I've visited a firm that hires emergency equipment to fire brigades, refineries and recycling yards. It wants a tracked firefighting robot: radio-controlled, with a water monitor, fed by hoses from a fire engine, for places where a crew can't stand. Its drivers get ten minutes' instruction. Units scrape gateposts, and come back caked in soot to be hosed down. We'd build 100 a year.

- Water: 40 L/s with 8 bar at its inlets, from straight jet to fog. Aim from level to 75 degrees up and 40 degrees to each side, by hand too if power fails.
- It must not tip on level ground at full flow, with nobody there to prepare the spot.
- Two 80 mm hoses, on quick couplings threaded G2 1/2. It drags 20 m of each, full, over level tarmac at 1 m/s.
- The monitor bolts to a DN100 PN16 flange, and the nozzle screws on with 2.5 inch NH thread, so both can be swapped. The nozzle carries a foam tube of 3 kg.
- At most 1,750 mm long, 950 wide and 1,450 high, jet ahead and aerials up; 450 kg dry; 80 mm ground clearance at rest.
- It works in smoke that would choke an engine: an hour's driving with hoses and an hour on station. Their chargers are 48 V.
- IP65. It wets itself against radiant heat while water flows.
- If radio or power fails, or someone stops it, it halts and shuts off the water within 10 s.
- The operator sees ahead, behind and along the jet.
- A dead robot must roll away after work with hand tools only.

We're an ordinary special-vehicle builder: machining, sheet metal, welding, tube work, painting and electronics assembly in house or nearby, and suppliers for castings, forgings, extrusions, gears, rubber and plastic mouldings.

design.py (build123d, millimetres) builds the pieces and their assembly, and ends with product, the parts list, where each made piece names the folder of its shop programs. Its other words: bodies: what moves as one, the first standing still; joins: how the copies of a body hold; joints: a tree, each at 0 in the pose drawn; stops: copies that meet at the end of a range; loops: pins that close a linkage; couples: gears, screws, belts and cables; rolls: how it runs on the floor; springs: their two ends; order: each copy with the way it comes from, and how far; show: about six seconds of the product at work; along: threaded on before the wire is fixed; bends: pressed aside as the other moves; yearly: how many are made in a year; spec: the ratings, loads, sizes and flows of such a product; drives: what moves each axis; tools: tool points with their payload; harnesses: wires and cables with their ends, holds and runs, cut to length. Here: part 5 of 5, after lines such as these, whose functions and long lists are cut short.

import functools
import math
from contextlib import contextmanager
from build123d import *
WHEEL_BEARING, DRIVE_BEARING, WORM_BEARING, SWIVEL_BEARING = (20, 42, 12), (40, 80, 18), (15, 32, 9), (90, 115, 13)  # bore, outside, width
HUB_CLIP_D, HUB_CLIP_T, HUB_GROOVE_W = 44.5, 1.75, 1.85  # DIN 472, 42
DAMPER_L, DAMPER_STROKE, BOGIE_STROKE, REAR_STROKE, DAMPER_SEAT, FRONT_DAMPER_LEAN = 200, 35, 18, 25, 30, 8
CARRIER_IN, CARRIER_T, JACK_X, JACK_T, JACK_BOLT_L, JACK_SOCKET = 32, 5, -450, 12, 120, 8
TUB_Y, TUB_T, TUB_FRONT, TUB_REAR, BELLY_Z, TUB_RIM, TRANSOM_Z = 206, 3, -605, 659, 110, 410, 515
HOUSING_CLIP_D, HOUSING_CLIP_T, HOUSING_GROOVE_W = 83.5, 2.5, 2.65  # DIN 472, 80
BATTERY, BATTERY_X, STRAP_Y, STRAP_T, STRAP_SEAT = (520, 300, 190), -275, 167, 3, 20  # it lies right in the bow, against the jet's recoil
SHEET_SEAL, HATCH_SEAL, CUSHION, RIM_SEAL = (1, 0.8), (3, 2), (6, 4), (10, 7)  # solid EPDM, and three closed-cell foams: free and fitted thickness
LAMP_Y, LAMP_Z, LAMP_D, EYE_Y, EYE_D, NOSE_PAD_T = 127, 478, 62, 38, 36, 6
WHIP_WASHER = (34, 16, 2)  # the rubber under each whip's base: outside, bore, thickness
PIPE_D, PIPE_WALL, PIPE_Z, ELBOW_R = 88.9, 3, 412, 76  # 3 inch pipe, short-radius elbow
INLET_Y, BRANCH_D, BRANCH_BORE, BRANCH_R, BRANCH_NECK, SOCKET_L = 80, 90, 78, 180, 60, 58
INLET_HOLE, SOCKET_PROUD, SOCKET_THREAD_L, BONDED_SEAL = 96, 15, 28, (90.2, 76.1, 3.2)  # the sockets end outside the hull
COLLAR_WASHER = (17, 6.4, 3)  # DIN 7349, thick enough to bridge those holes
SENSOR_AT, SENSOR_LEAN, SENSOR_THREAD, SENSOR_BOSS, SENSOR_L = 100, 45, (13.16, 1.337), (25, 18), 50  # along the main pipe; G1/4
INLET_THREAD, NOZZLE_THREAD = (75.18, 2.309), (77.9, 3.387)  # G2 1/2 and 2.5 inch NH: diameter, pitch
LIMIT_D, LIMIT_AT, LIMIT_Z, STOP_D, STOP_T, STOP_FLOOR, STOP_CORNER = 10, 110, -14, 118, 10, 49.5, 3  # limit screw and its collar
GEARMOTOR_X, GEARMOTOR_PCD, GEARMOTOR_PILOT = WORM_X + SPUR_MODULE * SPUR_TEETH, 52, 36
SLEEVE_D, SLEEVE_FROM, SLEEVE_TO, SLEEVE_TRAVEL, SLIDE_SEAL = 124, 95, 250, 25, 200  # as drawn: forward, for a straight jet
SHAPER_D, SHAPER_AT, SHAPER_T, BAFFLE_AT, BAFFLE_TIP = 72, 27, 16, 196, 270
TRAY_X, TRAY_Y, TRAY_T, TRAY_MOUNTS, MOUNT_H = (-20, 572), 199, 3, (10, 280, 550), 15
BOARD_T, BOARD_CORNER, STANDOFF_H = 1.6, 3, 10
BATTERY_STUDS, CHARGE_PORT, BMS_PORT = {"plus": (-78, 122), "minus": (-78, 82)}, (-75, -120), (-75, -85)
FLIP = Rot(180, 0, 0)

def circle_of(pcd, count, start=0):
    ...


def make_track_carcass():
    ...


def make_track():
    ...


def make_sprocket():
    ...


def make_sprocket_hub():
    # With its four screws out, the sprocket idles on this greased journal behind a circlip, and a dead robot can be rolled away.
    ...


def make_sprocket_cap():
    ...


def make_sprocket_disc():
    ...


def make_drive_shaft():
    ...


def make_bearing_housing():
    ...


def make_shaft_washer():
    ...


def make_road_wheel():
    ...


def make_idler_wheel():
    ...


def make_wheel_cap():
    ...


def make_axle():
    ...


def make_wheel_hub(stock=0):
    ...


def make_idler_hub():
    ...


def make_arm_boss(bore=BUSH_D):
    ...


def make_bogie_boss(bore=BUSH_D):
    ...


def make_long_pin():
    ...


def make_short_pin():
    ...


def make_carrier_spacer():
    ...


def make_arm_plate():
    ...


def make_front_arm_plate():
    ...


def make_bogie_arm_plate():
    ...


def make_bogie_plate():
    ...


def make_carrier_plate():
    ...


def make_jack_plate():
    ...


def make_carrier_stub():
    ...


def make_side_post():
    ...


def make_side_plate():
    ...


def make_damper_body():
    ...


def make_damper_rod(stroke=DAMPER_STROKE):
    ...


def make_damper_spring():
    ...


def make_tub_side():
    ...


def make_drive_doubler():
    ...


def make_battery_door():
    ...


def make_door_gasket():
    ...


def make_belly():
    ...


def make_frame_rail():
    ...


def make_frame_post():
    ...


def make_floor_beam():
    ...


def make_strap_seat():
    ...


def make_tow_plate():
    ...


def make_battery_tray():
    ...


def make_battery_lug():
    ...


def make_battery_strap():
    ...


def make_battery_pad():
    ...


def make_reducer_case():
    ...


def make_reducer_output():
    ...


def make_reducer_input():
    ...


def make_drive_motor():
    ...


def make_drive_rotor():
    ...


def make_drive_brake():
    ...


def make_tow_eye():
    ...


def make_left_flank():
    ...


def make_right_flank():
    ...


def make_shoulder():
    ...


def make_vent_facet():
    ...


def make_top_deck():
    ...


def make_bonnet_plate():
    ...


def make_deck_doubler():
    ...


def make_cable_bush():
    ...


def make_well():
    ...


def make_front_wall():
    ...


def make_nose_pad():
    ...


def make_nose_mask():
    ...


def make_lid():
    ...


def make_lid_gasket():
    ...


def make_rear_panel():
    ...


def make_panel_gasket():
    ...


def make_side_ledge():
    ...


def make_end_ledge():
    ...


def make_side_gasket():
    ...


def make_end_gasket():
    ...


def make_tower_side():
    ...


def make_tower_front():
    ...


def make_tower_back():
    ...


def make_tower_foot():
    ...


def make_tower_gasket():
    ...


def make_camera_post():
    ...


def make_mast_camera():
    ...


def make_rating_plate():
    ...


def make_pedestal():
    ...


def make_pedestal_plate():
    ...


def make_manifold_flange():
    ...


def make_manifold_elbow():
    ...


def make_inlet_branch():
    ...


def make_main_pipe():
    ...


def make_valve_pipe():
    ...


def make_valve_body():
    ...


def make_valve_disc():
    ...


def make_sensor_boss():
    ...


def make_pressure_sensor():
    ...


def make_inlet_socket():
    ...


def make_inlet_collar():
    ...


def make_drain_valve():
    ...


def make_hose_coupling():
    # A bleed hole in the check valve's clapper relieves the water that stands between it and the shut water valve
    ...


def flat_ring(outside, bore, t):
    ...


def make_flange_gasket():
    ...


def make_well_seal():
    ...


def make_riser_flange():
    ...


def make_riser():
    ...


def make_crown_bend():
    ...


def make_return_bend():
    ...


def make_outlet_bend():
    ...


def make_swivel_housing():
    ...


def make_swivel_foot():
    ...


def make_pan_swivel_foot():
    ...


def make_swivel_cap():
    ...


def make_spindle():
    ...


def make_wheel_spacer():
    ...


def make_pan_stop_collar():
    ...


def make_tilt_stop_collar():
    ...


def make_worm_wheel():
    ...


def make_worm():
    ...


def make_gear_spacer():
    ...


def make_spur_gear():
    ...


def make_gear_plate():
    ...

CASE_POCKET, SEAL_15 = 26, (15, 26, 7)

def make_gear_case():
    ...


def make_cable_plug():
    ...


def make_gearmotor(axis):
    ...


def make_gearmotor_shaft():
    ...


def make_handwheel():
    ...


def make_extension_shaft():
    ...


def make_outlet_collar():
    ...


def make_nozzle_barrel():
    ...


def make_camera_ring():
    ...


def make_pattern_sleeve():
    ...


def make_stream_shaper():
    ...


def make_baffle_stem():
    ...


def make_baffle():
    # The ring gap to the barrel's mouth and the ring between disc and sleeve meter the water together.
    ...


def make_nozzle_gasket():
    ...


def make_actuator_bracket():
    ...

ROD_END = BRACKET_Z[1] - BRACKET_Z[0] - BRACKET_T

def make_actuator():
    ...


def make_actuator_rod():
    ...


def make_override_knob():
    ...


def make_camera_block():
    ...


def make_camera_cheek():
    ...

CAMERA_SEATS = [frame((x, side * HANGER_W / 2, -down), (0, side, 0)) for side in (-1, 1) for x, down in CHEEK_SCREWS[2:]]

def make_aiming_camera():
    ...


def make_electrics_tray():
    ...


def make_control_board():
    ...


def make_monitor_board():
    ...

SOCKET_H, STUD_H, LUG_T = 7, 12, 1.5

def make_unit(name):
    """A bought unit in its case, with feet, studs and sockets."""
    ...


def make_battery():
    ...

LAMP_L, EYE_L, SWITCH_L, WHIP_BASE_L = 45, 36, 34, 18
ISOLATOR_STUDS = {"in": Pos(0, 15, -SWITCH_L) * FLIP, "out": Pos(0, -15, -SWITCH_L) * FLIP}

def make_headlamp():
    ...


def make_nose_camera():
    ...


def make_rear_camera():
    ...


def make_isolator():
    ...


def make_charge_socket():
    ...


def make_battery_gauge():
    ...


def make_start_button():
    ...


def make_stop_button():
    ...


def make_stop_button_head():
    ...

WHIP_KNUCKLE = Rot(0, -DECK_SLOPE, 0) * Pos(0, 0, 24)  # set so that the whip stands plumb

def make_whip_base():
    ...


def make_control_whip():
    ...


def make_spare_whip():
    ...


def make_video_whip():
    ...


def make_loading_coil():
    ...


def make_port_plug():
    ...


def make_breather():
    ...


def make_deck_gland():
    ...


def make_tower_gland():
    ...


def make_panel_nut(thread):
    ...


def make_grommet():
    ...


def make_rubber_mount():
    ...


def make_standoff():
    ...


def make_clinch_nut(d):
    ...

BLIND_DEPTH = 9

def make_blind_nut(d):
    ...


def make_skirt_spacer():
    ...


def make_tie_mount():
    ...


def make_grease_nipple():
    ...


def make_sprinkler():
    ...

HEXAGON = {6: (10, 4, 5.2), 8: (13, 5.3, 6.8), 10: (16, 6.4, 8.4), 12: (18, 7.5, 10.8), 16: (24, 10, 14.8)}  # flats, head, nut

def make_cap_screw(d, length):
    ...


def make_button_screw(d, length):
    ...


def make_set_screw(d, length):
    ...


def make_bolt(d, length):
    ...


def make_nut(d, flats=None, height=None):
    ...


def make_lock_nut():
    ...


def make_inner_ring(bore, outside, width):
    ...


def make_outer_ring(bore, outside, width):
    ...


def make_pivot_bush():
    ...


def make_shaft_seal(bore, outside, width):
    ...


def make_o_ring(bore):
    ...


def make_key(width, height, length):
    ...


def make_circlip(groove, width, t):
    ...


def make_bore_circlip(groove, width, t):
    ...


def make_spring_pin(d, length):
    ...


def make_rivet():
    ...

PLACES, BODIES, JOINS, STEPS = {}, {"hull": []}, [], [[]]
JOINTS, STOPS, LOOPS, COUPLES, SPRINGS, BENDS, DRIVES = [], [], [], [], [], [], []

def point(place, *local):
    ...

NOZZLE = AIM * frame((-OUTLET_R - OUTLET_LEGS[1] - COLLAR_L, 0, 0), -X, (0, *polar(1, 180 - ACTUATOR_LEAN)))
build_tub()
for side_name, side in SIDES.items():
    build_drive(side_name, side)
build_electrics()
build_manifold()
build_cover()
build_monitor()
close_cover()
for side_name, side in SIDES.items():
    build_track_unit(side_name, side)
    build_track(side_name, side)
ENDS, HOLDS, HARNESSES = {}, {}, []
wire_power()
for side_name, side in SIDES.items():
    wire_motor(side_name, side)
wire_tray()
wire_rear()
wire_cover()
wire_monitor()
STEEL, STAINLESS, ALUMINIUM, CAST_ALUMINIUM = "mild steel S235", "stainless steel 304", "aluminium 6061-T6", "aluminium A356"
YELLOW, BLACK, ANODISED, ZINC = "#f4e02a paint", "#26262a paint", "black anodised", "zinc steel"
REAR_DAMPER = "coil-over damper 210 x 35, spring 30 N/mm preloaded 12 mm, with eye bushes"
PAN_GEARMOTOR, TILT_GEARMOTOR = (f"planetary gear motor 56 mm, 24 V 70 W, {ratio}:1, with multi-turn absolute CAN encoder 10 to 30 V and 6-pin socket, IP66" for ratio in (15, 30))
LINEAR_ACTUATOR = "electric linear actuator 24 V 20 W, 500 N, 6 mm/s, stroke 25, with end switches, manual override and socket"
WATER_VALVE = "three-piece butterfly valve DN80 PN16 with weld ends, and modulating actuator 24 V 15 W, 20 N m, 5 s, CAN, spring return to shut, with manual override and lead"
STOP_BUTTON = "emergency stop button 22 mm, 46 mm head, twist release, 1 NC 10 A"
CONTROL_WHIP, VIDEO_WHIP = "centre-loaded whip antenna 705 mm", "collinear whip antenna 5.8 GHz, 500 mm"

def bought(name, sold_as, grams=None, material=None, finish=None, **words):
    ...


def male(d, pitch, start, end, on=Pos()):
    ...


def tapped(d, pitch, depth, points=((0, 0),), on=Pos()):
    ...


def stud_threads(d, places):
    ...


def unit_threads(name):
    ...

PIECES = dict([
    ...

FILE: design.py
    bought("Rear damper body", REAR_DAMPER, 230, "aluminium", ANODISED),
    bought("Rear damper rod", REAR_DAMPER, 180, "steel", "chrome"),
    bought("Rear damper spring", REAR_DAMPER, 260, "spring steel", BLACK),
    bought("Track carcass", "endless rubberised aramid cord belt 140 x 2, 3150 long, 30 kN at 1% stretch", 1060, "rubber", "black rubber"),
    bought("Tow eye", "eye bolt DIN 580 M16", 280, "steel", ZINC, threads=male(16, 2, 0, -27)),
    bought("Manifold elbow", "butt-weld elbow 90 degrees, 3 inch, short radius, schedule 10S", 770, "stainless steel 304", STAINLESS),
    bought("Hose coupling", "80 mm quick hose coupling with push-to-drain check valve, 1 mm bleed hole in its clapper, G2 1/2 male", 650, "aluminium", "aluminium", threads=male(*INLET_THREAD, 0, -26)),
    bought("Bonded seal", "bonded seal G2 1/2, 76.1 x 90.2 x 3.2, stainless with NBR lip", 38, "stainless steel 304", STAINLESS),
    bought("Inlet seal", "ORING 88x3.5"),
    bought("Valve body", WATER_VALVE, 4300, STAINLESS, STAINLESS),
    bought("Valve disc", WATER_VALVE, 380, STAINLESS, STAINLESS),
    bought("Drain valve", "one-way drain valve M16 x 1.5, IP66", 18, "stainless steel 304", STAINLESS, threads=male(16, 1.5, 0, -14)),
    bought("Pressure sensor", "pressure transmitter 16 bar, 24 V 0.5 W, 4 to 20 mA, G1/4 with face seal, with lead", 85, "stainless steel 304", STAINLESS, threads=male(*SENSOR_THREAD, 0, -12)),
    bought("Sprinkler", "slit fan spray nozzle M12 x 1.5, 200 degrees, 10 L/min at 8 bar", 30, "stainless steel 304", YELLOW, threads=male(12, 1.5, 0, -9)),
    bought("Grease nipple", "short straight grease nipple M6", 3, "steel", YELLOW, threads=male(6, 1, 0, -5.5)),
    bought("Relief plug", "ISO4026 M6x8", finish="blackened steel"),
    bought("Set screw M8x12", "ISO4026 M8x12", finish=STAINLESS),
    bought("Worm wheel", "throated worm wheel rim, module 2, 60 teeth, one start right hand, CuSn12, bore 90 with keyway", 760, "phosphor bronze", "bronze"),
    bought("Pan gearmotor", PAN_GEARMOTOR, 1500, "steel", "dark grey paint", threads=tapped(5, 0.8, 12, circle_of(GEARMOTOR_PCD, 4, 45))),
    bought("Pan gearmotor shaft", PAN_GEARMOTOR, 130, "steel", "steel"),
    bought("Tilt gearmotor", TILT_GEARMOTOR, 1550, "steel", "dark grey paint", threads=tapped(5, 0.8, 12, circle_of(GEARMOTOR_PCD, 4, 45))),
    bought("Tilt gearmotor shaft", TILT_GEARMOTOR, 130, "steel", "steel"),
    bought("Handwheel", "two-spoke handwheel 140 with fold-away handle, bore 15", 260, "PA6-GF30", "black plastic"),
    bought("Actuator", LINEAR_ACTUATOR, 800, "aluminium", "aluminium", threads=male(10, 1.5, 0, -15) + male(6, 1, -38, -52)),
    bought("Actuator rod", LINEAR_ACTUATOR, 140, "stainless steel 304", STAINLESS, threads=male(10, 1.5, ROD_END - 20, ROD_END + 16)),
    bought("Override knob", "star knob 48, M6 blind insert", 35, "PA6", "black plastic", threads=tapped(6, 1, 12, on=FLIP)),
    bought("Aiming camera", "camera 12 V 2 W, IP67, with socket", 350, "aluminium", "dark grey paint", threads=[t for seat in CAMERA_SEATS for t in tapped(6, 1, 11, on=seat)]),
    bought("Mast camera", "panoramic camera 12 V 4 W, IP67, M20 x 1.5 mount, with lead", 600, "aluminium", ANODISED, threads=tapped(20, 1.5, 16, on=FLIP)),
    bought("Nose camera", "flush camera 12 V 2 W, IP67, with lead", 90, "aluminium", ANODISED, threads=male(EYE_D, 1.5, 0, -EYE_L)),
    bought("Rear camera", "hose-watch camera 12 V 1 W, IP67, with lead", 80, "aluminium", ANODISED, threads=male(22, 1.5, 0, -14)),
    bought("Headlamp", "flush LED work lamp 24 V 10 W, IP67, with lead", 220, "aluminium", ANODISED, threads=male(LAMP_D, 1.5, 0, -LAMP_L)),
    bought("Battery", "LiFePO4 battery 48 V 100 Ah, cased, with front ears and handle, 200 A BMS protection, thermistor, CAN port, and a charge port that is dead without a charger, with 30 A fuse", 42000, "steel", "blue paint", threads=stud_threads(8, [Pos(x - BATTERY_X, y, BATTERY[2] + STUD_H) for x, y in BATTERY_STUDS.values()])),
    bought("Traction driver", "brushless motor controller 48 V, 50 A, 120 A peak, CAN, with precharge", 1100, "aluminium", "aluminium", threads=unit_threads("Traction driver")),
    bought("Fuse holder", "MEGA fuse 150 A 70 V in its holder", 90, "PA6", "black plastic", threads=unit_threads("Fuse holder")),
    bought("Converter", "DC-DC converter 48 V to 24 V 15 A 360 W, potted, with leads and in-line 10 A fuse", 500, "aluminium", "aluminium"),
    bought("Contactor", "sealed DC contactor 200 A, coil 24 V 6 W", 400, "PA6", "black plastic", threads=unit_threads("Contactor")),
    bought("Receiver", "diversity radio receiver 5 V 0.5 W, serial output and telemetry input, with failsafe", 45, "ABS", "black plastic"),
    bought("Video transmitter", "video transmitter 5.8 GHz with five camera inputs, each with its resettable fuse, and a serial input for view and overlay, 12 V 6 W", 190, "aluminium", "red paint"),
    bought("Isolator", "battery isolator switch 48 V 300 A, flush, IP67", 200, "PA6", "red plastic", threads=male(52, 1.5, 0, -SWITCH_L) + stud_threads(8, ISOLATOR_STUDS.values())),
    bought("Charge socket", "charging socket 2 pole 30 A with cap, IP67", 70, "PA6", "black plastic", threads=male(30, 1.5, 0, -SWITCH_L)),
    bought("Battery gauge", "battery gauge 52 mm, 24 V 0.5 W, CAN, IP67", 90, "ABS", "black plastic", threads=male(52, 1.5, 0, -SWITCH_L)),
    bought("Start button", "push button 22 mm, 1 NO, IP67", 35, "stainless steel 304", STAINLESS, threads=male(22, 1.5, 0, -SWITCH_L)),
    bought("Stop button", STOP_BUTTON, 35, "PA6", "black plastic", threads=male(22, 1.5, 0, -SWITCH_L)),
    bought("Stop button head", STOP_BUTTON, 18, "PA6", "red plastic"),
    bought("Whip base", "bulkhead antenna mount with upright stud, SMA jack behind", 70, "brass", "chrome", threads=male(16, 1.5, 0, -WHIP_BASE_L) + male(12, 1, 0, 10, WHIP_KNUCKLE)),
    bought("Whip washer", "EPDM sealing washer 16 x 34 x 2", 1.7, "rubber", "black rubber"),
    bought("Control whip", CONTROL_WHIP, 110, "stainless steel 304", "chrome", threads=tapped(12, 1, 11, on=FLIP)),
    bought("Control whip coil", CONTROL_WHIP, 10, "ABS", "black plastic"),
    bought("Video whip", VIDEO_WHIP, 85, "stainless steel 304", "chrome", threads=tapped(12, 1, 11, on=FLIP)),
    bought("Video whip coil", VIDEO_WHIP, 10, "ABS", "black plastic"),
    bought("Spare whip", "short whip antenna 270 mm", 35, "stainless steel 304", "chrome", threads=tapped(12, 1, 11, on=FLIP)),
    bought("Port plug", "closed EPDM blanking grommet for a 30 mm hole, 1.5 mm panel, IP67", 4, "rubber", "dark grey rubber"),
    bought("Breather", "self-adhesive breather membrane 76 x 86, IP67", 3, "PET", "black plastic"),
    bought("Deck gland", "cable gland M32 x 1.5 with four-hole insert, IP68", 45, "PA6", "black plastic", threads=male(32, 1.5, 0, -10)),
    bought("Tower gland", "cable gland M20 x 1.5 with two-hole insert, IP68", 12, "PA6", "black plastic", threads=male(20, 1.5, 0, -8)),
    bought("Cable plug", "push-pull plug, 6 pins, 5 A, IP68", 16, "brass", "nickel-plated"),
    bought("Tie mount", "self-adhesive cable tie mount 19 x 19", 1, "PA6", "white plastic"),
    bought("Grommet", "rubber grommet for a 40 mm hole, 40 x 33, 3 mm panel", 8, "rubber", "black rubber"),
    bought("Rubber mount", "rubber buffer mount 15 x 15 M4, stud 10 mm and tapped hole", 7, "rubber", "black rubber", threads=male(4, 0.7, 0, -10) + tapped(4, 0.7, 6, on=Pos(0, 0, MOUNT_H))),
    bought("Standoff", "brass board pillar M3 x 10, male and female", 2, "brass", "brass", threads=male(3, 0.5, 0, -6) + tapped(3, 0.5, 7, on=Pos(0, 0, STANDOFF_H))),
    bought("Clinch nut M4", "CLINCH M4"),
    bought("Blind nut M5", "self-clinching blind nut M5, closed end", 2, "steel", ZINC, threads=tapped(5, 0.8, BLIND_DEPTH + 0.9, on=Pos(0, 0, -0.9) * FLIP)),
    bought("Blind nut M6", "self-clinching blind nut M6, closed end", 3, "steel", ZINC, threads=tapped(6, 1, BLIND_DEPTH + 0.9, on=Pos(0, 0, -0.9) * FLIP)),
    bought("Skirt spacer", "bevelled spacer washer 6.4 x 16 x 2", 2, "stainless steel 304", STAINLESS),
    bought("Hatch spacer", "spacer washer 5.3 x 10 x 2", 0.9, "stainless steel 304", STAINLESS),
    bought("Wheel bearing outer", "ball bearing 6004-2RS C3 20 x 42 x 12", 48, "bearing steel", "steel"),
    bought("Wheel bearing inner", "ball bearing 6004-2RS C3 20 x 42 x 12", 21, "bearing steel", "steel"),
    bought("Worm bearing outer", "BEARING 6002"),
    bought("Worm bearing inner", "BEARING 6002"),
    bought("Drive bearing outer", "ball bearing 6208-2RS 40 x 80 x 18", 260, "bearing steel", "steel"),
    bought("Drive bearing inner", "ball bearing 6208-2RS 40 x 80 x 18", 110, "bearing steel", "steel"),
    bought("Swivel bearing outer", "thin section bearing 6818-2RS 90 x 115 x 13", 170, "bearing steel", "steel"),
    bought("Swivel bearing inner", "thin section bearing 6818-2RS 90 x 115 x 13", 110, "bearing steel", "steel"),
    bought("Pivot bush", "flanged composite bush 16 x 18 x 12, flange 24", 6.3, "mild steel strip with sintered bronze and PTFE lining", "bronze"),
    bought("Swivel seal", "ORING 79x3.5"),
    bought("Dust ring", "ORING 92x3.5"),
    bought("Circlip 90", "shaft circlip DIN 471 90 x 3, groove 86.5 x 3.15", 45, "spring steel", "blackened steel"),
    bought("Circlip 80", "bore circlip DIN 472 80 x 2.5, groove 83.5 x 2.65", 22, "spring steel", "blackened steel"),
    bought("Circlip 65", "shaft circlip DIN 471 65 x 2.5, groove 62 x 2.65", 20, "spring steel", "blackened steel"),
    bought("Circlip 42", "bore circlip DIN 472 42 x 1.75, groove 44.5 x 1.85", 5.4, "spring steel", "blackened steel"),
    bought("Circlip 15", "shaft circlip DIN 471 15 x 1, groove 14.3 x 1.1", 0.7, "spring steel", "blackened steel", flexible=True),
    bought("Key 12x8x50", "parallel key DIN6885 A 12 x 8 x 50, steel C45", 36, "steel C45", "steel"),
    bought("Key 10x8x45", "parallel key DIN6885 A 10 x 8 x 45, steel C45", 27, "steel C45", "steel"),
    bought("Key 6x6x25", "parallel key DIN6885 A 6 x 6 x 25, steel C45", 7, "steel C45", "steel"),
    bought("Key 5x5x12", "parallel key DIN6885 A 5 x 5 x 12, steel C45", 2, "steel C45", "steel"),
    bought("Spring pin 8x55", "slotted spring pin ISO 8752 8 x 55, heavy duty", 13.0, "spring steel", "blackened steel"),
    bought("Spring pin 4x22", "slotted spring pin ISO 8752 4 x 22, heavy duty", 1.3, "spring steel", "blackened steel"),
    bought("Spring pin 4x30", "slotted spring pin ISO 8752 4 x 30, heavy duty", 1.8, "spring steel", "blackened steel"),
    bought("Cap screw M3x6", "ISO4762 M3x6"),
    bought("Cap screw M4x8", "ISO4762 M4x8"),
    bought("Cap screw M4x10", "ISO4762 M4x10"),
    bought("Cap screw M5x16", "ISO4762 M5x16"),
    bought("Cap screw M5x20", "ISO4762 M5x20"),
    bought("Cap screw M6x12", "ISO4762 M6x12"),
    bought("Cap screw M8x12", "ISO4762 M8x12"),
    bought("Cap screw M8x16", "ISO4762 M8x16"),
    bought("Cap screw M8x25", "ISO4762 M8x25"),
    bought("Cap screw M10x40", "ISO4762 M10x40"),
    bought("Cap screw M12x100", "ISO4762 M12x100"),
    bought("Sprocket screw", "ISO4762 M10x30", finish=STAINLESS),
    bought("Collar screw", "ISO4762 M6x25", finish=STAINLESS),
    bought("Limit screw", "ISO4762 M10x25", finish=YELLOW),
    bought("Swivel screw", "ISO4762 M8x20", finish=YELLOW),
    bought("Gear case screw", "ISO4762 M5x35", finish=YELLOW),
    bought("Button screw M4x10", "ISO7380 M4x10", finish=STAINLESS),
    bought("Button screw M4x12", "ISO7380 M4x12", finish=STAINLESS),
    bought("Button screw M5x10", "ISO7380 M5x10", finish=STAINLESS),
    bought("Button screw M6x12", "ISO7380 M6x12", finish=STAINLESS),
    bought("Button screw M6x45", "ISO7380 M6x45", finish=STAINLESS),
    bought("Button screw M10x90", "ISO7380 M10x90", finish=STAINLESS),
    bought("Nose screw", "ISO7380 M5x12", finish=YELLOW),
    bought("Bonnet screw", "ISO7380 M5x10", finish=YELLOW),
    bought("Door screw", "ISO7380 M5x16", finish=STAINLESS),
    bought("Post screw", "ISO7380 M6x6", finish=STAINLESS),
    bought("Side plate screw", "ISO7380 M6x16", finish="blackened steel"),
    bought("Bolt M10x70", "ISO7380 M10x70", finish=ZINC),
    bought("Bolt M10x90", "ISO4017 M10x90", finish=ZINC),
    bought("Bolt M12x25", "ISO4017 M12x25", finish=ZINC),
    bought("Bolt M16x35", "ISO4017 M16x35", finish=ZINC),
    bought("Bolt M16x50", "ISO4017 M16x50", finish=ZINC),
    bought("Nut M6", "ISO4032 M6"),
    bought("Nut M8", "ISO4032 M8"),
    bought("Nut M10", "ISO4032 M10"),
    bought("Nut M12", "ISO4032 M12"),
    bought("Nut M16", "ISO4032 M16"),
    bought("Axle nut", "ISO4035 M16x1.5"),
    bought("Lock nut M10", "ISO7040 M10"),
    bought("Metal lock nut M10", "all-metal lock nut ISO 7719 M10", 10, "steel", ZINC, threads=tapped(10, 1.5, HEXAGON[10][2], on=FLIP)),
    bought("Large washer M10", "washer 10.5 x 28 x 2.5", 10, "steel", ZINC),
    bought("Heavy washer M6", "heavy washer DIN 7349 6.4 x 17 x 3", 4.6, STAINLESS, STAINLESS),
    bought("Panel nut M16", "panel nut M16 x 1.5", 6, "brass", "nickel-plated", threads=tapped(16, 1.5, 4, on=FLIP)),
    bought("Panel nut M20", "panel nut M20 x 1.5", 7, "brass", "nickel-plated", threads=tapped(20, 1.5, 4, on=FLIP)),
    bought("Panel nut M22", "panel nut M22 x 1.5", 8, "brass", "nickel-plated", threads=tapped(22, 1.5, 4, on=FLIP)),
    bought("Panel nut M30", "panel nut M30 x 1.5", 10, "brass", "nickel-plated", threads=tapped(30, 1.5, 4, on=FLIP)),
    bought("Panel nut M32", "panel nut M32 x 1.5", 11, "brass", "nickel-plated", threads=tapped(32, 1.5, 4, on=FLIP)),
    bought("Panel nut M36", "panel nut M36 x 1.5", 13, "brass", "nickel-plated", threads=tapped(36, 1.5, 4, on=FLIP)),
    bought("Panel nut M52", "panel nut M52 x 1.5", 18, "brass", "nickel-plated", threads=tapped(52, 1.5, 4, on=FLIP)),
    bought("Panel nut M62", "panel nut M62 x 1.5", 22, "brass", "nickel-plated", threads=tapped(62, 1.5, 4, on=FLIP)),
    bought("Tension bolt", "ISO4017 M12x120", finish=ZINC),
    bought("Rivet", "blind rivet 3.2 x 5, dome, aluminium, grip 0.5 to 2.5", 0.3, "aluminium", "aluminium", set=True),
])


def copies(piece, shape):
    return [place * shape for place in PLACES[piece]]


if __name__ == "__main__":
    assembly = Compound(children=[
        *copies("Belly", make_belly()),  # Belly
        *copies("Tub side", make_tub_side()),  # Tub side
        *copies("Drive doubler", make_drive_doubler()),  # Drive doubler
        *copies("Floor beam", make_floor_beam()),  # Floor beam
        *copies("Frame post", make_frame_post()),  # Frame post
        *copies("Frame rail", make_frame_rail()),  # Frame rail
        *copies("Carrier stub", make_carrier_stub()),  # Carrier stub
        *copies("Battery tray", make_battery_tray()),  # Battery tray
        *copies("Battery strap", make_battery_strap()),  # Battery strap
        *copies("Strap seat", make_strap_seat()),  # Strap seat
        *copies("Battery pad", make_battery_pad()),  # Battery pad
        *copies("Battery lug", make_battery_lug()),  # Battery lug
        *copies("Battery door", make_battery_door()),  # Battery door
        *copies("Door gasket", make_door_gasket()),  # Door gasket
        *copies("Tow plate", make_tow_plate()),  # Tow plate
        *copies("Bearing housing", make_bearing_housing()),  # Bearing housing
        *copies("Drive shaft", make_drive_shaft()),  # Drive shaft
        *copies("Sprocket hub", make_sprocket_hub()),  # Sprocket hub
        *copies("Sprocket disc", make_sprocket_disc()),  # Sprocket disc
        *copies("Sprocket", make_sprocket()),  # Sprocket
        *copies("Sprocket cap", make_sprocket_cap()),  # Sprocket cap
        *copies("Shaft washer", make_shaft_washer()),  # Shaft washer
        *copies("Carrier plate", make_carrier_plate()),  # Carrier plate
        *copies("Carrier spacer", make_carrier_spacer()),  # Carrier spacer
        *copies("Jack plate", make_jack_plate()),  # Jack plate
        *copies("Side post", make_side_post()),  # Side post
        *copies("Wheel hub", make_wheel_hub()),  # Wheel hub
        *copies("Idler hub", make_idler_hub()),  # Idler hub
        *copies("Axle", make_axle()),  # Axle
        *copies("Arm plate", make_arm_plate()),  # Arm plate
        *copies("Front arm plate", make_front_arm_plate()),  # Front arm plate
        *copies("Bogie arm plate", make_bogie_arm_plate()),  # Bogie arm plate
        *copies("Bogie plate", make_bogie_plate()),  # Bogie plate
        *copies("Arm boss", make_arm_boss()),  # Arm boss
        *copies("Bogie boss", make_bogie_boss()),  # Bogie boss
        *copies("Long pin", make_long_pin()),  # Long pin
        *copies("Short pin", make_short_pin()),  # Short pin
        *copies("Road wheel", make_road_wheel()),  # Road wheel
        *copies("Idler wheel", make_idler_wheel()),  # Idler wheel
        *copies("Wheel cap", make_wheel_cap()),  # Wheel cap
        *copies("Track", make_track()),  # Track
        *copies("Side plate", make_side_plate()),  # Side plate
        *copies("Electrics tray", make_electrics_tray()),  # Electrics tray
        *copies("Control board", make_control_board()),  # Control board
        *copies("Monitor board", make_monitor_board()),  # Monitor board
        *copies("Pedestal", make_pedestal()),  # Pedestal
        *copies("Pedestal plate", make_pedestal_plate()),  # Pedestal plate
        *copies("Manifold flange", make_manifold_flange()),  # Manifold flange
        *copies("Main pipe", make_main_pipe()),  # Main pipe
        *copies("Valve pipe", make_valve_pipe()),  # Valve pipe
        *copies("Sensor boss", make_sensor_boss()),  # Sensor boss
        *copies("Inlet branch", make_inlet_branch()),  # Inlet branch
        *copies("Inlet socket", make_inlet_socket()),  # Inlet socket
        *copies("Inlet collar", make_inlet_collar()),  # Inlet collar
        *copies("Well seal", make_well_seal()),  # Well seal
        *copies("Flange gasket", make_flange_gasket()),  # Flange gasket
        *copies("Side gasket", make_side_gasket()),  # Side gasket
        *copies("End gasket", make_end_gasket()),  # End gasket
        *copies("Top deck", make_top_deck()),  # Top deck
        *copies("Deck doubler", make_deck_doubler()),  # Deck doubler
        *copies("Side ledge", make_side_ledge()),  # Side ledge
        *copies("End ledge", make_end_ledge()),  # End ledge
        *copies("Bonnet plate", make_bonnet_plate()),  # Bonnet plate
        *copies("Well", make_well()),  # Well
        *copies("Vent facet", make_vent_facet()),  # Vent facet
        *copies("Shoulder", make_shoulder()),  # Shoulder
        *copies("Left flank", make_left_flank()),  # Left flank
        *copies("Right flank", make_right_flank()),  # Right flank
        *copies("Front wall", make_front_wall()),  # Front wall
        *copies("Nose pad", make_nose_pad()),  # Nose pad
        *copies("Cable bush", make_cable_bush()),  # Cable bush
        *copies("Nose mask", make_nose_mask()),  # Nose mask
        *copies("Rating plate", make_rating_plate()),  # Rating plate
        *copies("Lid", make_lid()),  # Lid
        *copies("Lid gasket", make_lid_gasket()),  # Lid gasket
        *copies("Rear panel", make_rear_panel()),  # Rear panel
        *copies("Panel gasket", make_panel_gasket()),  # Panel gasket
        *copies("Tower gasket", make_tower_gasket()),  # Tower gasket
        *copies("Tower foot", make_tower_foot()),  # Tower foot
        *copies("Tower back", make_tower_back()),  # Tower back
        *copies("Tower front", make_tower_front()),  # Tower front
        *copies("Tower side", make_tower_side()),  # Tower side
        *copies("Camera post", make_camera_post()),  # Camera post
        *copies("Riser flange", make_riser_flange()),  # Riser flange
        *copies("Riser", make_riser()),  # Riser
        *copies("Swivel foot", make_swivel_foot()),  # Swivel foot
        *copies("Pan swivel foot", make_pan_swivel_foot()),  # Pan swivel foot
        *copies("Swivel housing", make_swivel_housing()),  # Swivel housing
        *copies("Swivel cap", make_swivel_cap()),  # Swivel cap
        *copies("Spindle", make_spindle()),  # Spindle
        *copies("Wheel spacer", make_wheel_spacer()),  # Wheel spacer
        *copies("Pan stop collar", make_pan_stop_collar()),  # Pan stop collar
        *copies("Tilt stop collar", make_tilt_stop_collar()),  # Tilt stop collar
        *copies("Worm", make_worm()),  # Worm
        *copies("Gear spacer", make_gear_spacer()),  # Gear spacer
        *copies("Spur gear", make_spur_gear()),  # Spur gear
        *copies("Gear plate", make_gear_plate()),  # Gear plate
        *copies("Gear case", make_gear_case()),  # Gear case
        *copies("Extension shaft", make_extension_shaft()),  # Extension shaft
        *copies("Crown bend", make_crown_bend()),  # Crown bend
        *copies("Return bend", make_return_bend()),  # Return bend
        *copies("Outlet bend", make_outlet_bend()),  # Outlet bend
        *copies("Outlet collar", make_outlet_collar()),  # Outlet collar
        *copies("Nozzle barrel", make_nozzle_barrel()),  # Nozzle barrel
        *copies("Camera ring", make_camera_ring()),  # Camera ring
        *copies("Pattern sleeve", make_pattern_sleeve()),  # Pattern sleeve
        *copies("Stream shaper", make_stream_shaper()),  # Stream shaper
        *copies("Baffle stem", make_baffle_stem()),  # Baffle stem

        *copies("Baffle", make_baffle()),  # Baffle
        *copies("Nozzle gasket", make_nozzle_gasket()),  # Nozzle gasket
        *copies("Actuator bracket", make_actuator_bracket()),  # Actuator bracket
        *copies("Camera block", make_camera_block()),  # Camera block
        *copies("Camera cheek", make_camera_cheek()),  # Camera cheek
        *copies("Reducer case", make_reducer_case()),  # Reducer case
        *copies("Reducer output", make_reducer_output()),  # Reducer output
        *copies("Reducer input", make_reducer_input()),  # Reducer input
        *copies("Drive motor", make_drive_motor()),  # Drive motor
        *copies("Drive rotor", make_drive_rotor()),  # Drive rotor
        *copies("Drive brake", make_drive_brake()),  # Drive brake
        *copies("Drive seal", make_shaft_seal(40, 62, 7)),  # Drive seal
        *copies("Worm seal", make_shaft_seal(*SEAL_15)),  # Worm seal
        *copies("Damper body", make_damper_body()),  # Damper body
        *copies("Damper rod", make_damper_rod()),  # Damper rod
        *copies("Damper spring", make_damper_spring()),  # Damper spring
        *copies("Bogie damper body", make_damper_body()),  # Bogie damper body
        *copies("Bogie damper rod", make_damper_rod(BOGIE_STROKE)),  # Bogie damper rod
        *copies("Bogie damper spring", make_damper_spring()),  # Bogie damper spring
        *copies("Rear damper body", make_damper_body()),  # Rear damper body
        *copies("Rear damper rod", make_damper_rod(REAR_STROKE)),  # Rear damper rod
        *copies("Rear damper spring", make_damper_spring()),  # Rear damper spring
        *copies("Track carcass", make_track_carcass()),  # Track carcass
        *copies("Tow eye", make_tow_eye()),  # Tow eye
        *copies("Manifold elbow", make_manifold_elbow()),  # Manifold elbow
        *copies("Hose coupling", make_hose_coupling()),  # Hose coupling
        *copies("Bonded seal", flat_ring(*BONDED_SEAL)),  # Bonded seal
        *copies("Inlet seal", make_o_ring(88)),  # Inlet seal
        *copies("Valve body", make_valve_body()),  # Valve body
        *copies("Valve disc", make_valve_disc()),  # Valve disc
        *copies("Drain valve", make_drain_valve()),  # Drain valve
        *copies("Pressure sensor", make_pressure_sensor()),  # Pressure sensor
        *copies("Sprinkler", make_sprinkler()),  # Sprinkler
        *copies("Grease nipple", make_grease_nipple()),  # Grease nipple
        *copies("Relief plug", make_set_screw(6, 8)),  # Relief plug
        *copies("Set screw M8x12", make_set_screw(8, 12)),  # Set screw M8x12
        *copies("Worm wheel", make_worm_wheel()),  # Worm wheel
        *copies("Pan gearmotor", make_gearmotor("pan")),  # Pan gearmotor
        *copies("Pan gearmotor shaft", make_gearmotor_shaft()),  # Pan gearmotor shaft
        *copies("Tilt gearmotor", make_gearmotor("tilt")),  # Tilt gearmotor
        *copies("Tilt gearmotor shaft", make_gearmotor_shaft()),  # Tilt gearmotor shaft
        *copies("Handwheel", make_handwheel()),  # Handwheel
        *copies("Actuator", make_actuator()),  # Actuator
        *copies("Actuator rod", make_actuator_rod()),  # Actuator rod
        *copies("Override knob", make_override_knob()),  # Override knob
        *copies("Aiming camera", make_aiming_camera()),  # Aiming camera
        *copies("Mast camera", make_mast_camera()),  # Mast camera
        *copies("Nose camera", make_nose_camera()),  # Nose camera
        *copies("Rear camera", make_rear_camera()),  # Rear camera
        *copies("Headlamp", make_headlamp()),  # Headlamp
        *copies("Battery", make_battery()),  # Battery
        *copies("Traction driver", make_unit("Traction driver")),  # Traction driver
        *copies("Fuse holder", make_unit("Fuse holder")),  # Fuse holder
        *copies("Converter", make_unit("Converter")),  # Converter
        *copies("Contactor", make_unit("Contactor")),  # Contactor
        *copies("Receiver", make_unit("Receiver")),  # Receiver
        *copies("Video transmitter", make_unit("Video transmitter")),  # Video transmitter
        *copies("Isolator", make_isolator()),  # Isolator
        *copies("Charge socket", make_charge_socket()),  # Charge socket
        *copies("Battery gauge", make_battery_gauge()),  # Battery gauge
        *copies("Start button", make_start_button()),  # Start button
        *copies("Stop button", make_stop_button()),  # Stop button
        *copies("Stop button head", make_stop_button_head()),  # Stop button head
        *copies("Whip base", make_whip_base()),  # Whip base
        *copies("Whip washer", flat_ring(*WHIP_WASHER)),  # Whip washer
        *copies("Control whip", make_control_whip()),  # Control whip
        *copies("Control whip coil", make_loading_coil()),  # Control whip coil
        *copies("Video whip", make_video_whip()),  # Video whip
        *copies("Video whip coil", make_loading_coil()),  # Video whip coil
        *copies("Spare whip", make_spare_whip()),  # Spare whip
        *copies("Port plug", make_port_plug()),  # Port plug
        *copies("Breather", make_breather()),  # Breather
        *copies("Deck gland", make_deck_gland()),  # Deck gland
        *copies("Tower gland", make_tower_gland()),  # Tower gland
        *copies("Cable plug", make_cable_plug()),  # Cable plug
        *copies("Tie mount", make_tie_mount()),  # Tie mount
        *copies("Grommet", make_grommet()),  # Grommet
        *copies("Rubber mount", make_rubber_mount()),  # Rubber mount
        *copies("Standoff", make_standoff()),  # Standoff
        *copies("Clinch nut M4", make_clinch_nut(4)),  # Clinch nut M4
        *copies("Blind nut M5", make_blind_nut(5)),  # Blind nut M5
        *copies("Blind nut M6", make_blind_nut(6)),  # Blind nut M6
        *copies("Skirt spacer", make_skirt_spacer()),  # Skirt spacer
        *copies("Hatch spacer", flat_ring(10, 5.3, HATCH_SEAL[1])),  # Hatch spacer
        *copies("Wheel bearing outer", make_outer_ring(*WHEEL_BEARING)),  # Wheel bearing outer
        *copies("Wheel bearing inner", make_inner_ring(*WHEEL_BEARING)),  # Wheel bearing inner
        *copies("Worm bearing outer", make_outer_ring(*WORM_BEARING)),  # Worm bearing outer
        *copies("Worm bearing inner", make_inner_ring(*WORM_BEARING)),  # Worm bearing inner
        *copies("Drive bearing outer", make_outer_ring(*DRIVE_BEARING)),  # Drive bearing outer
        *copies("Drive bearing inner", make_inner_ring(*DRIVE_BEARING)),  # Drive bearing inner
        *copies("Swivel bearing outer", make_outer_ring(*SWIVEL_BEARING)),  # Swivel bearing outer
        *copies("Swivel bearing inner", make_inner_ring(*SWIVEL_BEARING)),  # Swivel bearing inner
        *copies("Pivot bush", make_pivot_bush()),  # Pivot bush
        *copies("Swivel seal", make_o_ring(79)),  # Swivel seal
        *copies("Dust ring", make_o_ring(92)),  # Dust ring
        *copies("Circlip 90", make_circlip(86.5, 8.2, 3)),  # Circlip 90
        *copies("Circlip 80", make_bore_circlip(HOUSING_CLIP_D, 7, HOUSING_CLIP_T)),  # Circlip 80
        *copies("Circlip 65", make_circlip(62, 6.3, 2.5)),  # Circlip 65
        *copies("Circlip 42", make_bore_circlip(HUB_CLIP_D, 4.1, HUB_CLIP_T)),  # Circlip 42
        *copies("Circlip 15", make_circlip(14.3, 2.2, 1)),  # Circlip 15
        *copies("Key 12x8x50", make_key(12, 8, 50)),  # Key 12x8x50
        *copies("Key 10x8x45", make_key(10, 8, 45)),  # Key 10x8x45
        *copies("Key 6x6x25", make_key(6, 6, 25)),  # Key 6x6x25
        *copies("Key 5x5x12", make_key(5, 5, 12)),  # Key 5x5x12
        *copies("Spring pin 8x55", make_spring_pin(8, 55)),  # Spring pin 8x55
        *copies("Spring pin 4x22", make_spring_pin(4, 22)),  # Spring pin 4x22
        *copies("Spring pin 4x30", make_spring_pin(4, 30)),  # Spring pin 4x30
        *copies("Cap screw M3x6", make_cap_screw(3, 6)),  # Cap screw M3x6
        *copies("Cap screw M4x8", make_cap_screw(4, 8)),  # Cap screw M4x8
        *copies("Cap screw M4x10", make_cap_screw(4, 10)),  # Cap screw M4x10
        *copies("Cap screw M5x16", make_cap_screw(5, 16)),  # Cap screw M5x16
        *copies("Cap screw M5x20", make_cap_screw(5, 20)),  # Cap screw M5x20
        *copies("Cap screw M6x12", make_cap_screw(6, 12)),  # Cap screw M6x12
        *copies("Cap screw M8x12", make_cap_screw(8, 12)),  # Cap screw M8x12
        *copies("Cap screw M8x16", make_cap_screw(8, 16)),  # Cap screw M8x16
        *copies("Cap screw M8x25", make_cap_screw(8, 25)),  # Cap screw M8x25
        *copies("Cap screw M10x40", make_cap_screw(10, 40)),  # Cap screw M10x40
        *copies("Cap screw M12x100", make_cap_screw(12, 100)),  # Cap screw M12x100
        *copies("Sprocket screw", make_cap_screw(10, 30)),  # Sprocket screw
        *copies("Collar screw", make_cap_screw(6, 25)),  # Collar screw
        *copies("Limit screw", make_cap_screw(LIMIT_D, 25)),  # Limit screw
        *copies("Swivel screw", make_cap_screw(8, 20)),  # Swivel screw
        *copies("Gear case screw", make_cap_screw(5, 35)),  # Gear case screw
        *copies("Button screw M4x10", make_button_screw(4, 10)),  # Button screw M4x10
        *copies("Button screw M4x12", make_button_screw(4, 12)),  # Button screw M4x12
        *copies("Button screw M5x10", make_button_screw(5, 10)),  # Button screw M5x10
        *copies("Button screw M6x12", make_button_screw(6, 12)),  # Button screw M6x12
        *copies("Button screw M6x45", make_button_screw(6, 45)),  # Button screw M6x45
        *copies("Button screw M10x90", make_button_screw(10, 90)),  # Button screw M10x90
        *copies("Nose screw", make_button_screw(5, 12)),  # Nose screw
        *copies("Bonnet screw", make_button_screw(5, 10)),  # Bonnet screw
        *copies("Door screw", make_button_screw(5, 16)),  # Door screw
        *copies("Post screw", make_button_screw(6, 6)),  # Post screw
        *copies("Side plate screw", make_button_screw(6, 16)),  # Side plate screw
        *copies("Bolt M10x70", make_button_screw(10, 70)),  # Bolt M10x70
        *copies("Bolt M10x90", make_bolt(10, 90)),  # Bolt M10x90
        *copies("Bolt M12x25", make_bolt(12, 25)),  # Bolt M12x25
        *copies("Bolt M16x35", make_bolt(16, 35)),  # Bolt M16x35
        *copies("Bolt M16x50", make_bolt(16, 50)),  # Bolt M16x50
        *copies("Nut M6", make_nut(6)),  # Nut M6
        *copies("Nut M8", make_nut(8)),  # Nut M8
        *copies("Nut M10", make_nut(10)),  # Nut M10
        *copies("Nut M12", make_nut(12)),  # Nut M12
        *copies("Nut M16", make_nut(16)),  # Nut M16
        *copies("Axle nut", make_nut(16, height=8)),  # Axle nut
        *copies("Lock nut M10", make_lock_nut()),  # Lock nut M10
        *copies("Metal lock nut M10", make_nut(10)),  # Metal lock nut M10
        *copies("Large washer M10", flat_ring(28, 10.5, 2.5)),  # Large washer M10
        *copies("Heavy washer M6", flat_ring(*COLLAR_WASHER)),  # Heavy washer M6
        *copies("Panel nut M16", make_panel_nut(16)),  # Panel nut M16
        *copies("Panel nut M20", make_panel_nut(20)),  # Panel nut M20
        *copies("Panel nut M22", make_panel_nut(22)),  # Panel nut M22
        *copies("Panel nut M30", make_panel_nut(30)),  # Panel nut M30
        *copies("Panel nut M32", make_panel_nut(32)),  # Panel nut M32
        *copies("Panel nut M36", make_panel_nut(36)),  # Panel nut M36
        *copies("Panel nut M52", make_panel_nut(52)),  # Panel nut M52
        *copies("Panel nut M62", make_panel_nut(62)),  # Panel nut M62
        *copies("Tension bolt", make_bolt(12, JACK_BOLT_L)),  # Tension bolt
        *copies("Rivet", make_rivet()),  # Rivet
    ])

product = {
    "name": "Tracked firefighting robot",
    "yearly": 100,
    "pieces": PIECES,
    "bodies": BODIES,
    "joins": JOINS,
    "joints": JOINTS,
    "stops": STOPS,
    "loops": LOOPS,
    "couples": COUPLES,
    "springs": SPRINGS,
    "bends": BENDS,
    "drives": DRIVES,
    "harnesses": HARNESSES,
    "rolls": {"along": [-1, 0, 0], "wheels": [["left track", "Sprocket-1"], ["right track", "Sprocket-2"]]},
    "tools": [{"on": "Baffle-1", "at": point(NOZZLE, 0, 0, BAFFLE_TIP), "payload_kg": 3}],  # a foam tube
    "order": STEPS[0],
    "show": [
        {"move": {"roll": 700}, "seconds": 1.5},
        {"move": {"tilt": 50}, "seconds": 1.2},
        {"move": {"pan": 45, "valve": 90}, "seconds": 1},
        {"move": {"pan": -45, "tilt": 25, "pattern": -SLEEVE_TRAVEL}, "seconds": 1.5},
        {"move": {"pan": 0, "tilt": 0, "pattern": 0, "valve": 0}, "seconds": 1},
        {"move": {"roll": 0}, "seconds": 1.3},
    ],
    "spec": {
        "grams": 320000,
        "volts": 48, "ip": 65,
        # On level ground its own weight holds it against the full recoil, at every tilt and with the valve wide open.
        # The valve opens only on command; the stop button, or loss of power, shuts it.
        "loads": [{"on": "Nozzle barrel-1", "newtons": 1600, "way": [1, 0, 0], "at": point(NOZZLE, 0, 0, SHAPER_AT)}],  # recoil at 40 L/s
        "flows": [{"of": "water", "bar": 8, "in": [TUB_REAR + 45, y, PIPE_Z], "out": point(NOZZLE, 31, 0, BAFFLE_AT), "open": {"valve": 90}, "shut": {"valve": 0}} for y in (-INLET_Y, INLET_Y)],
    },
}
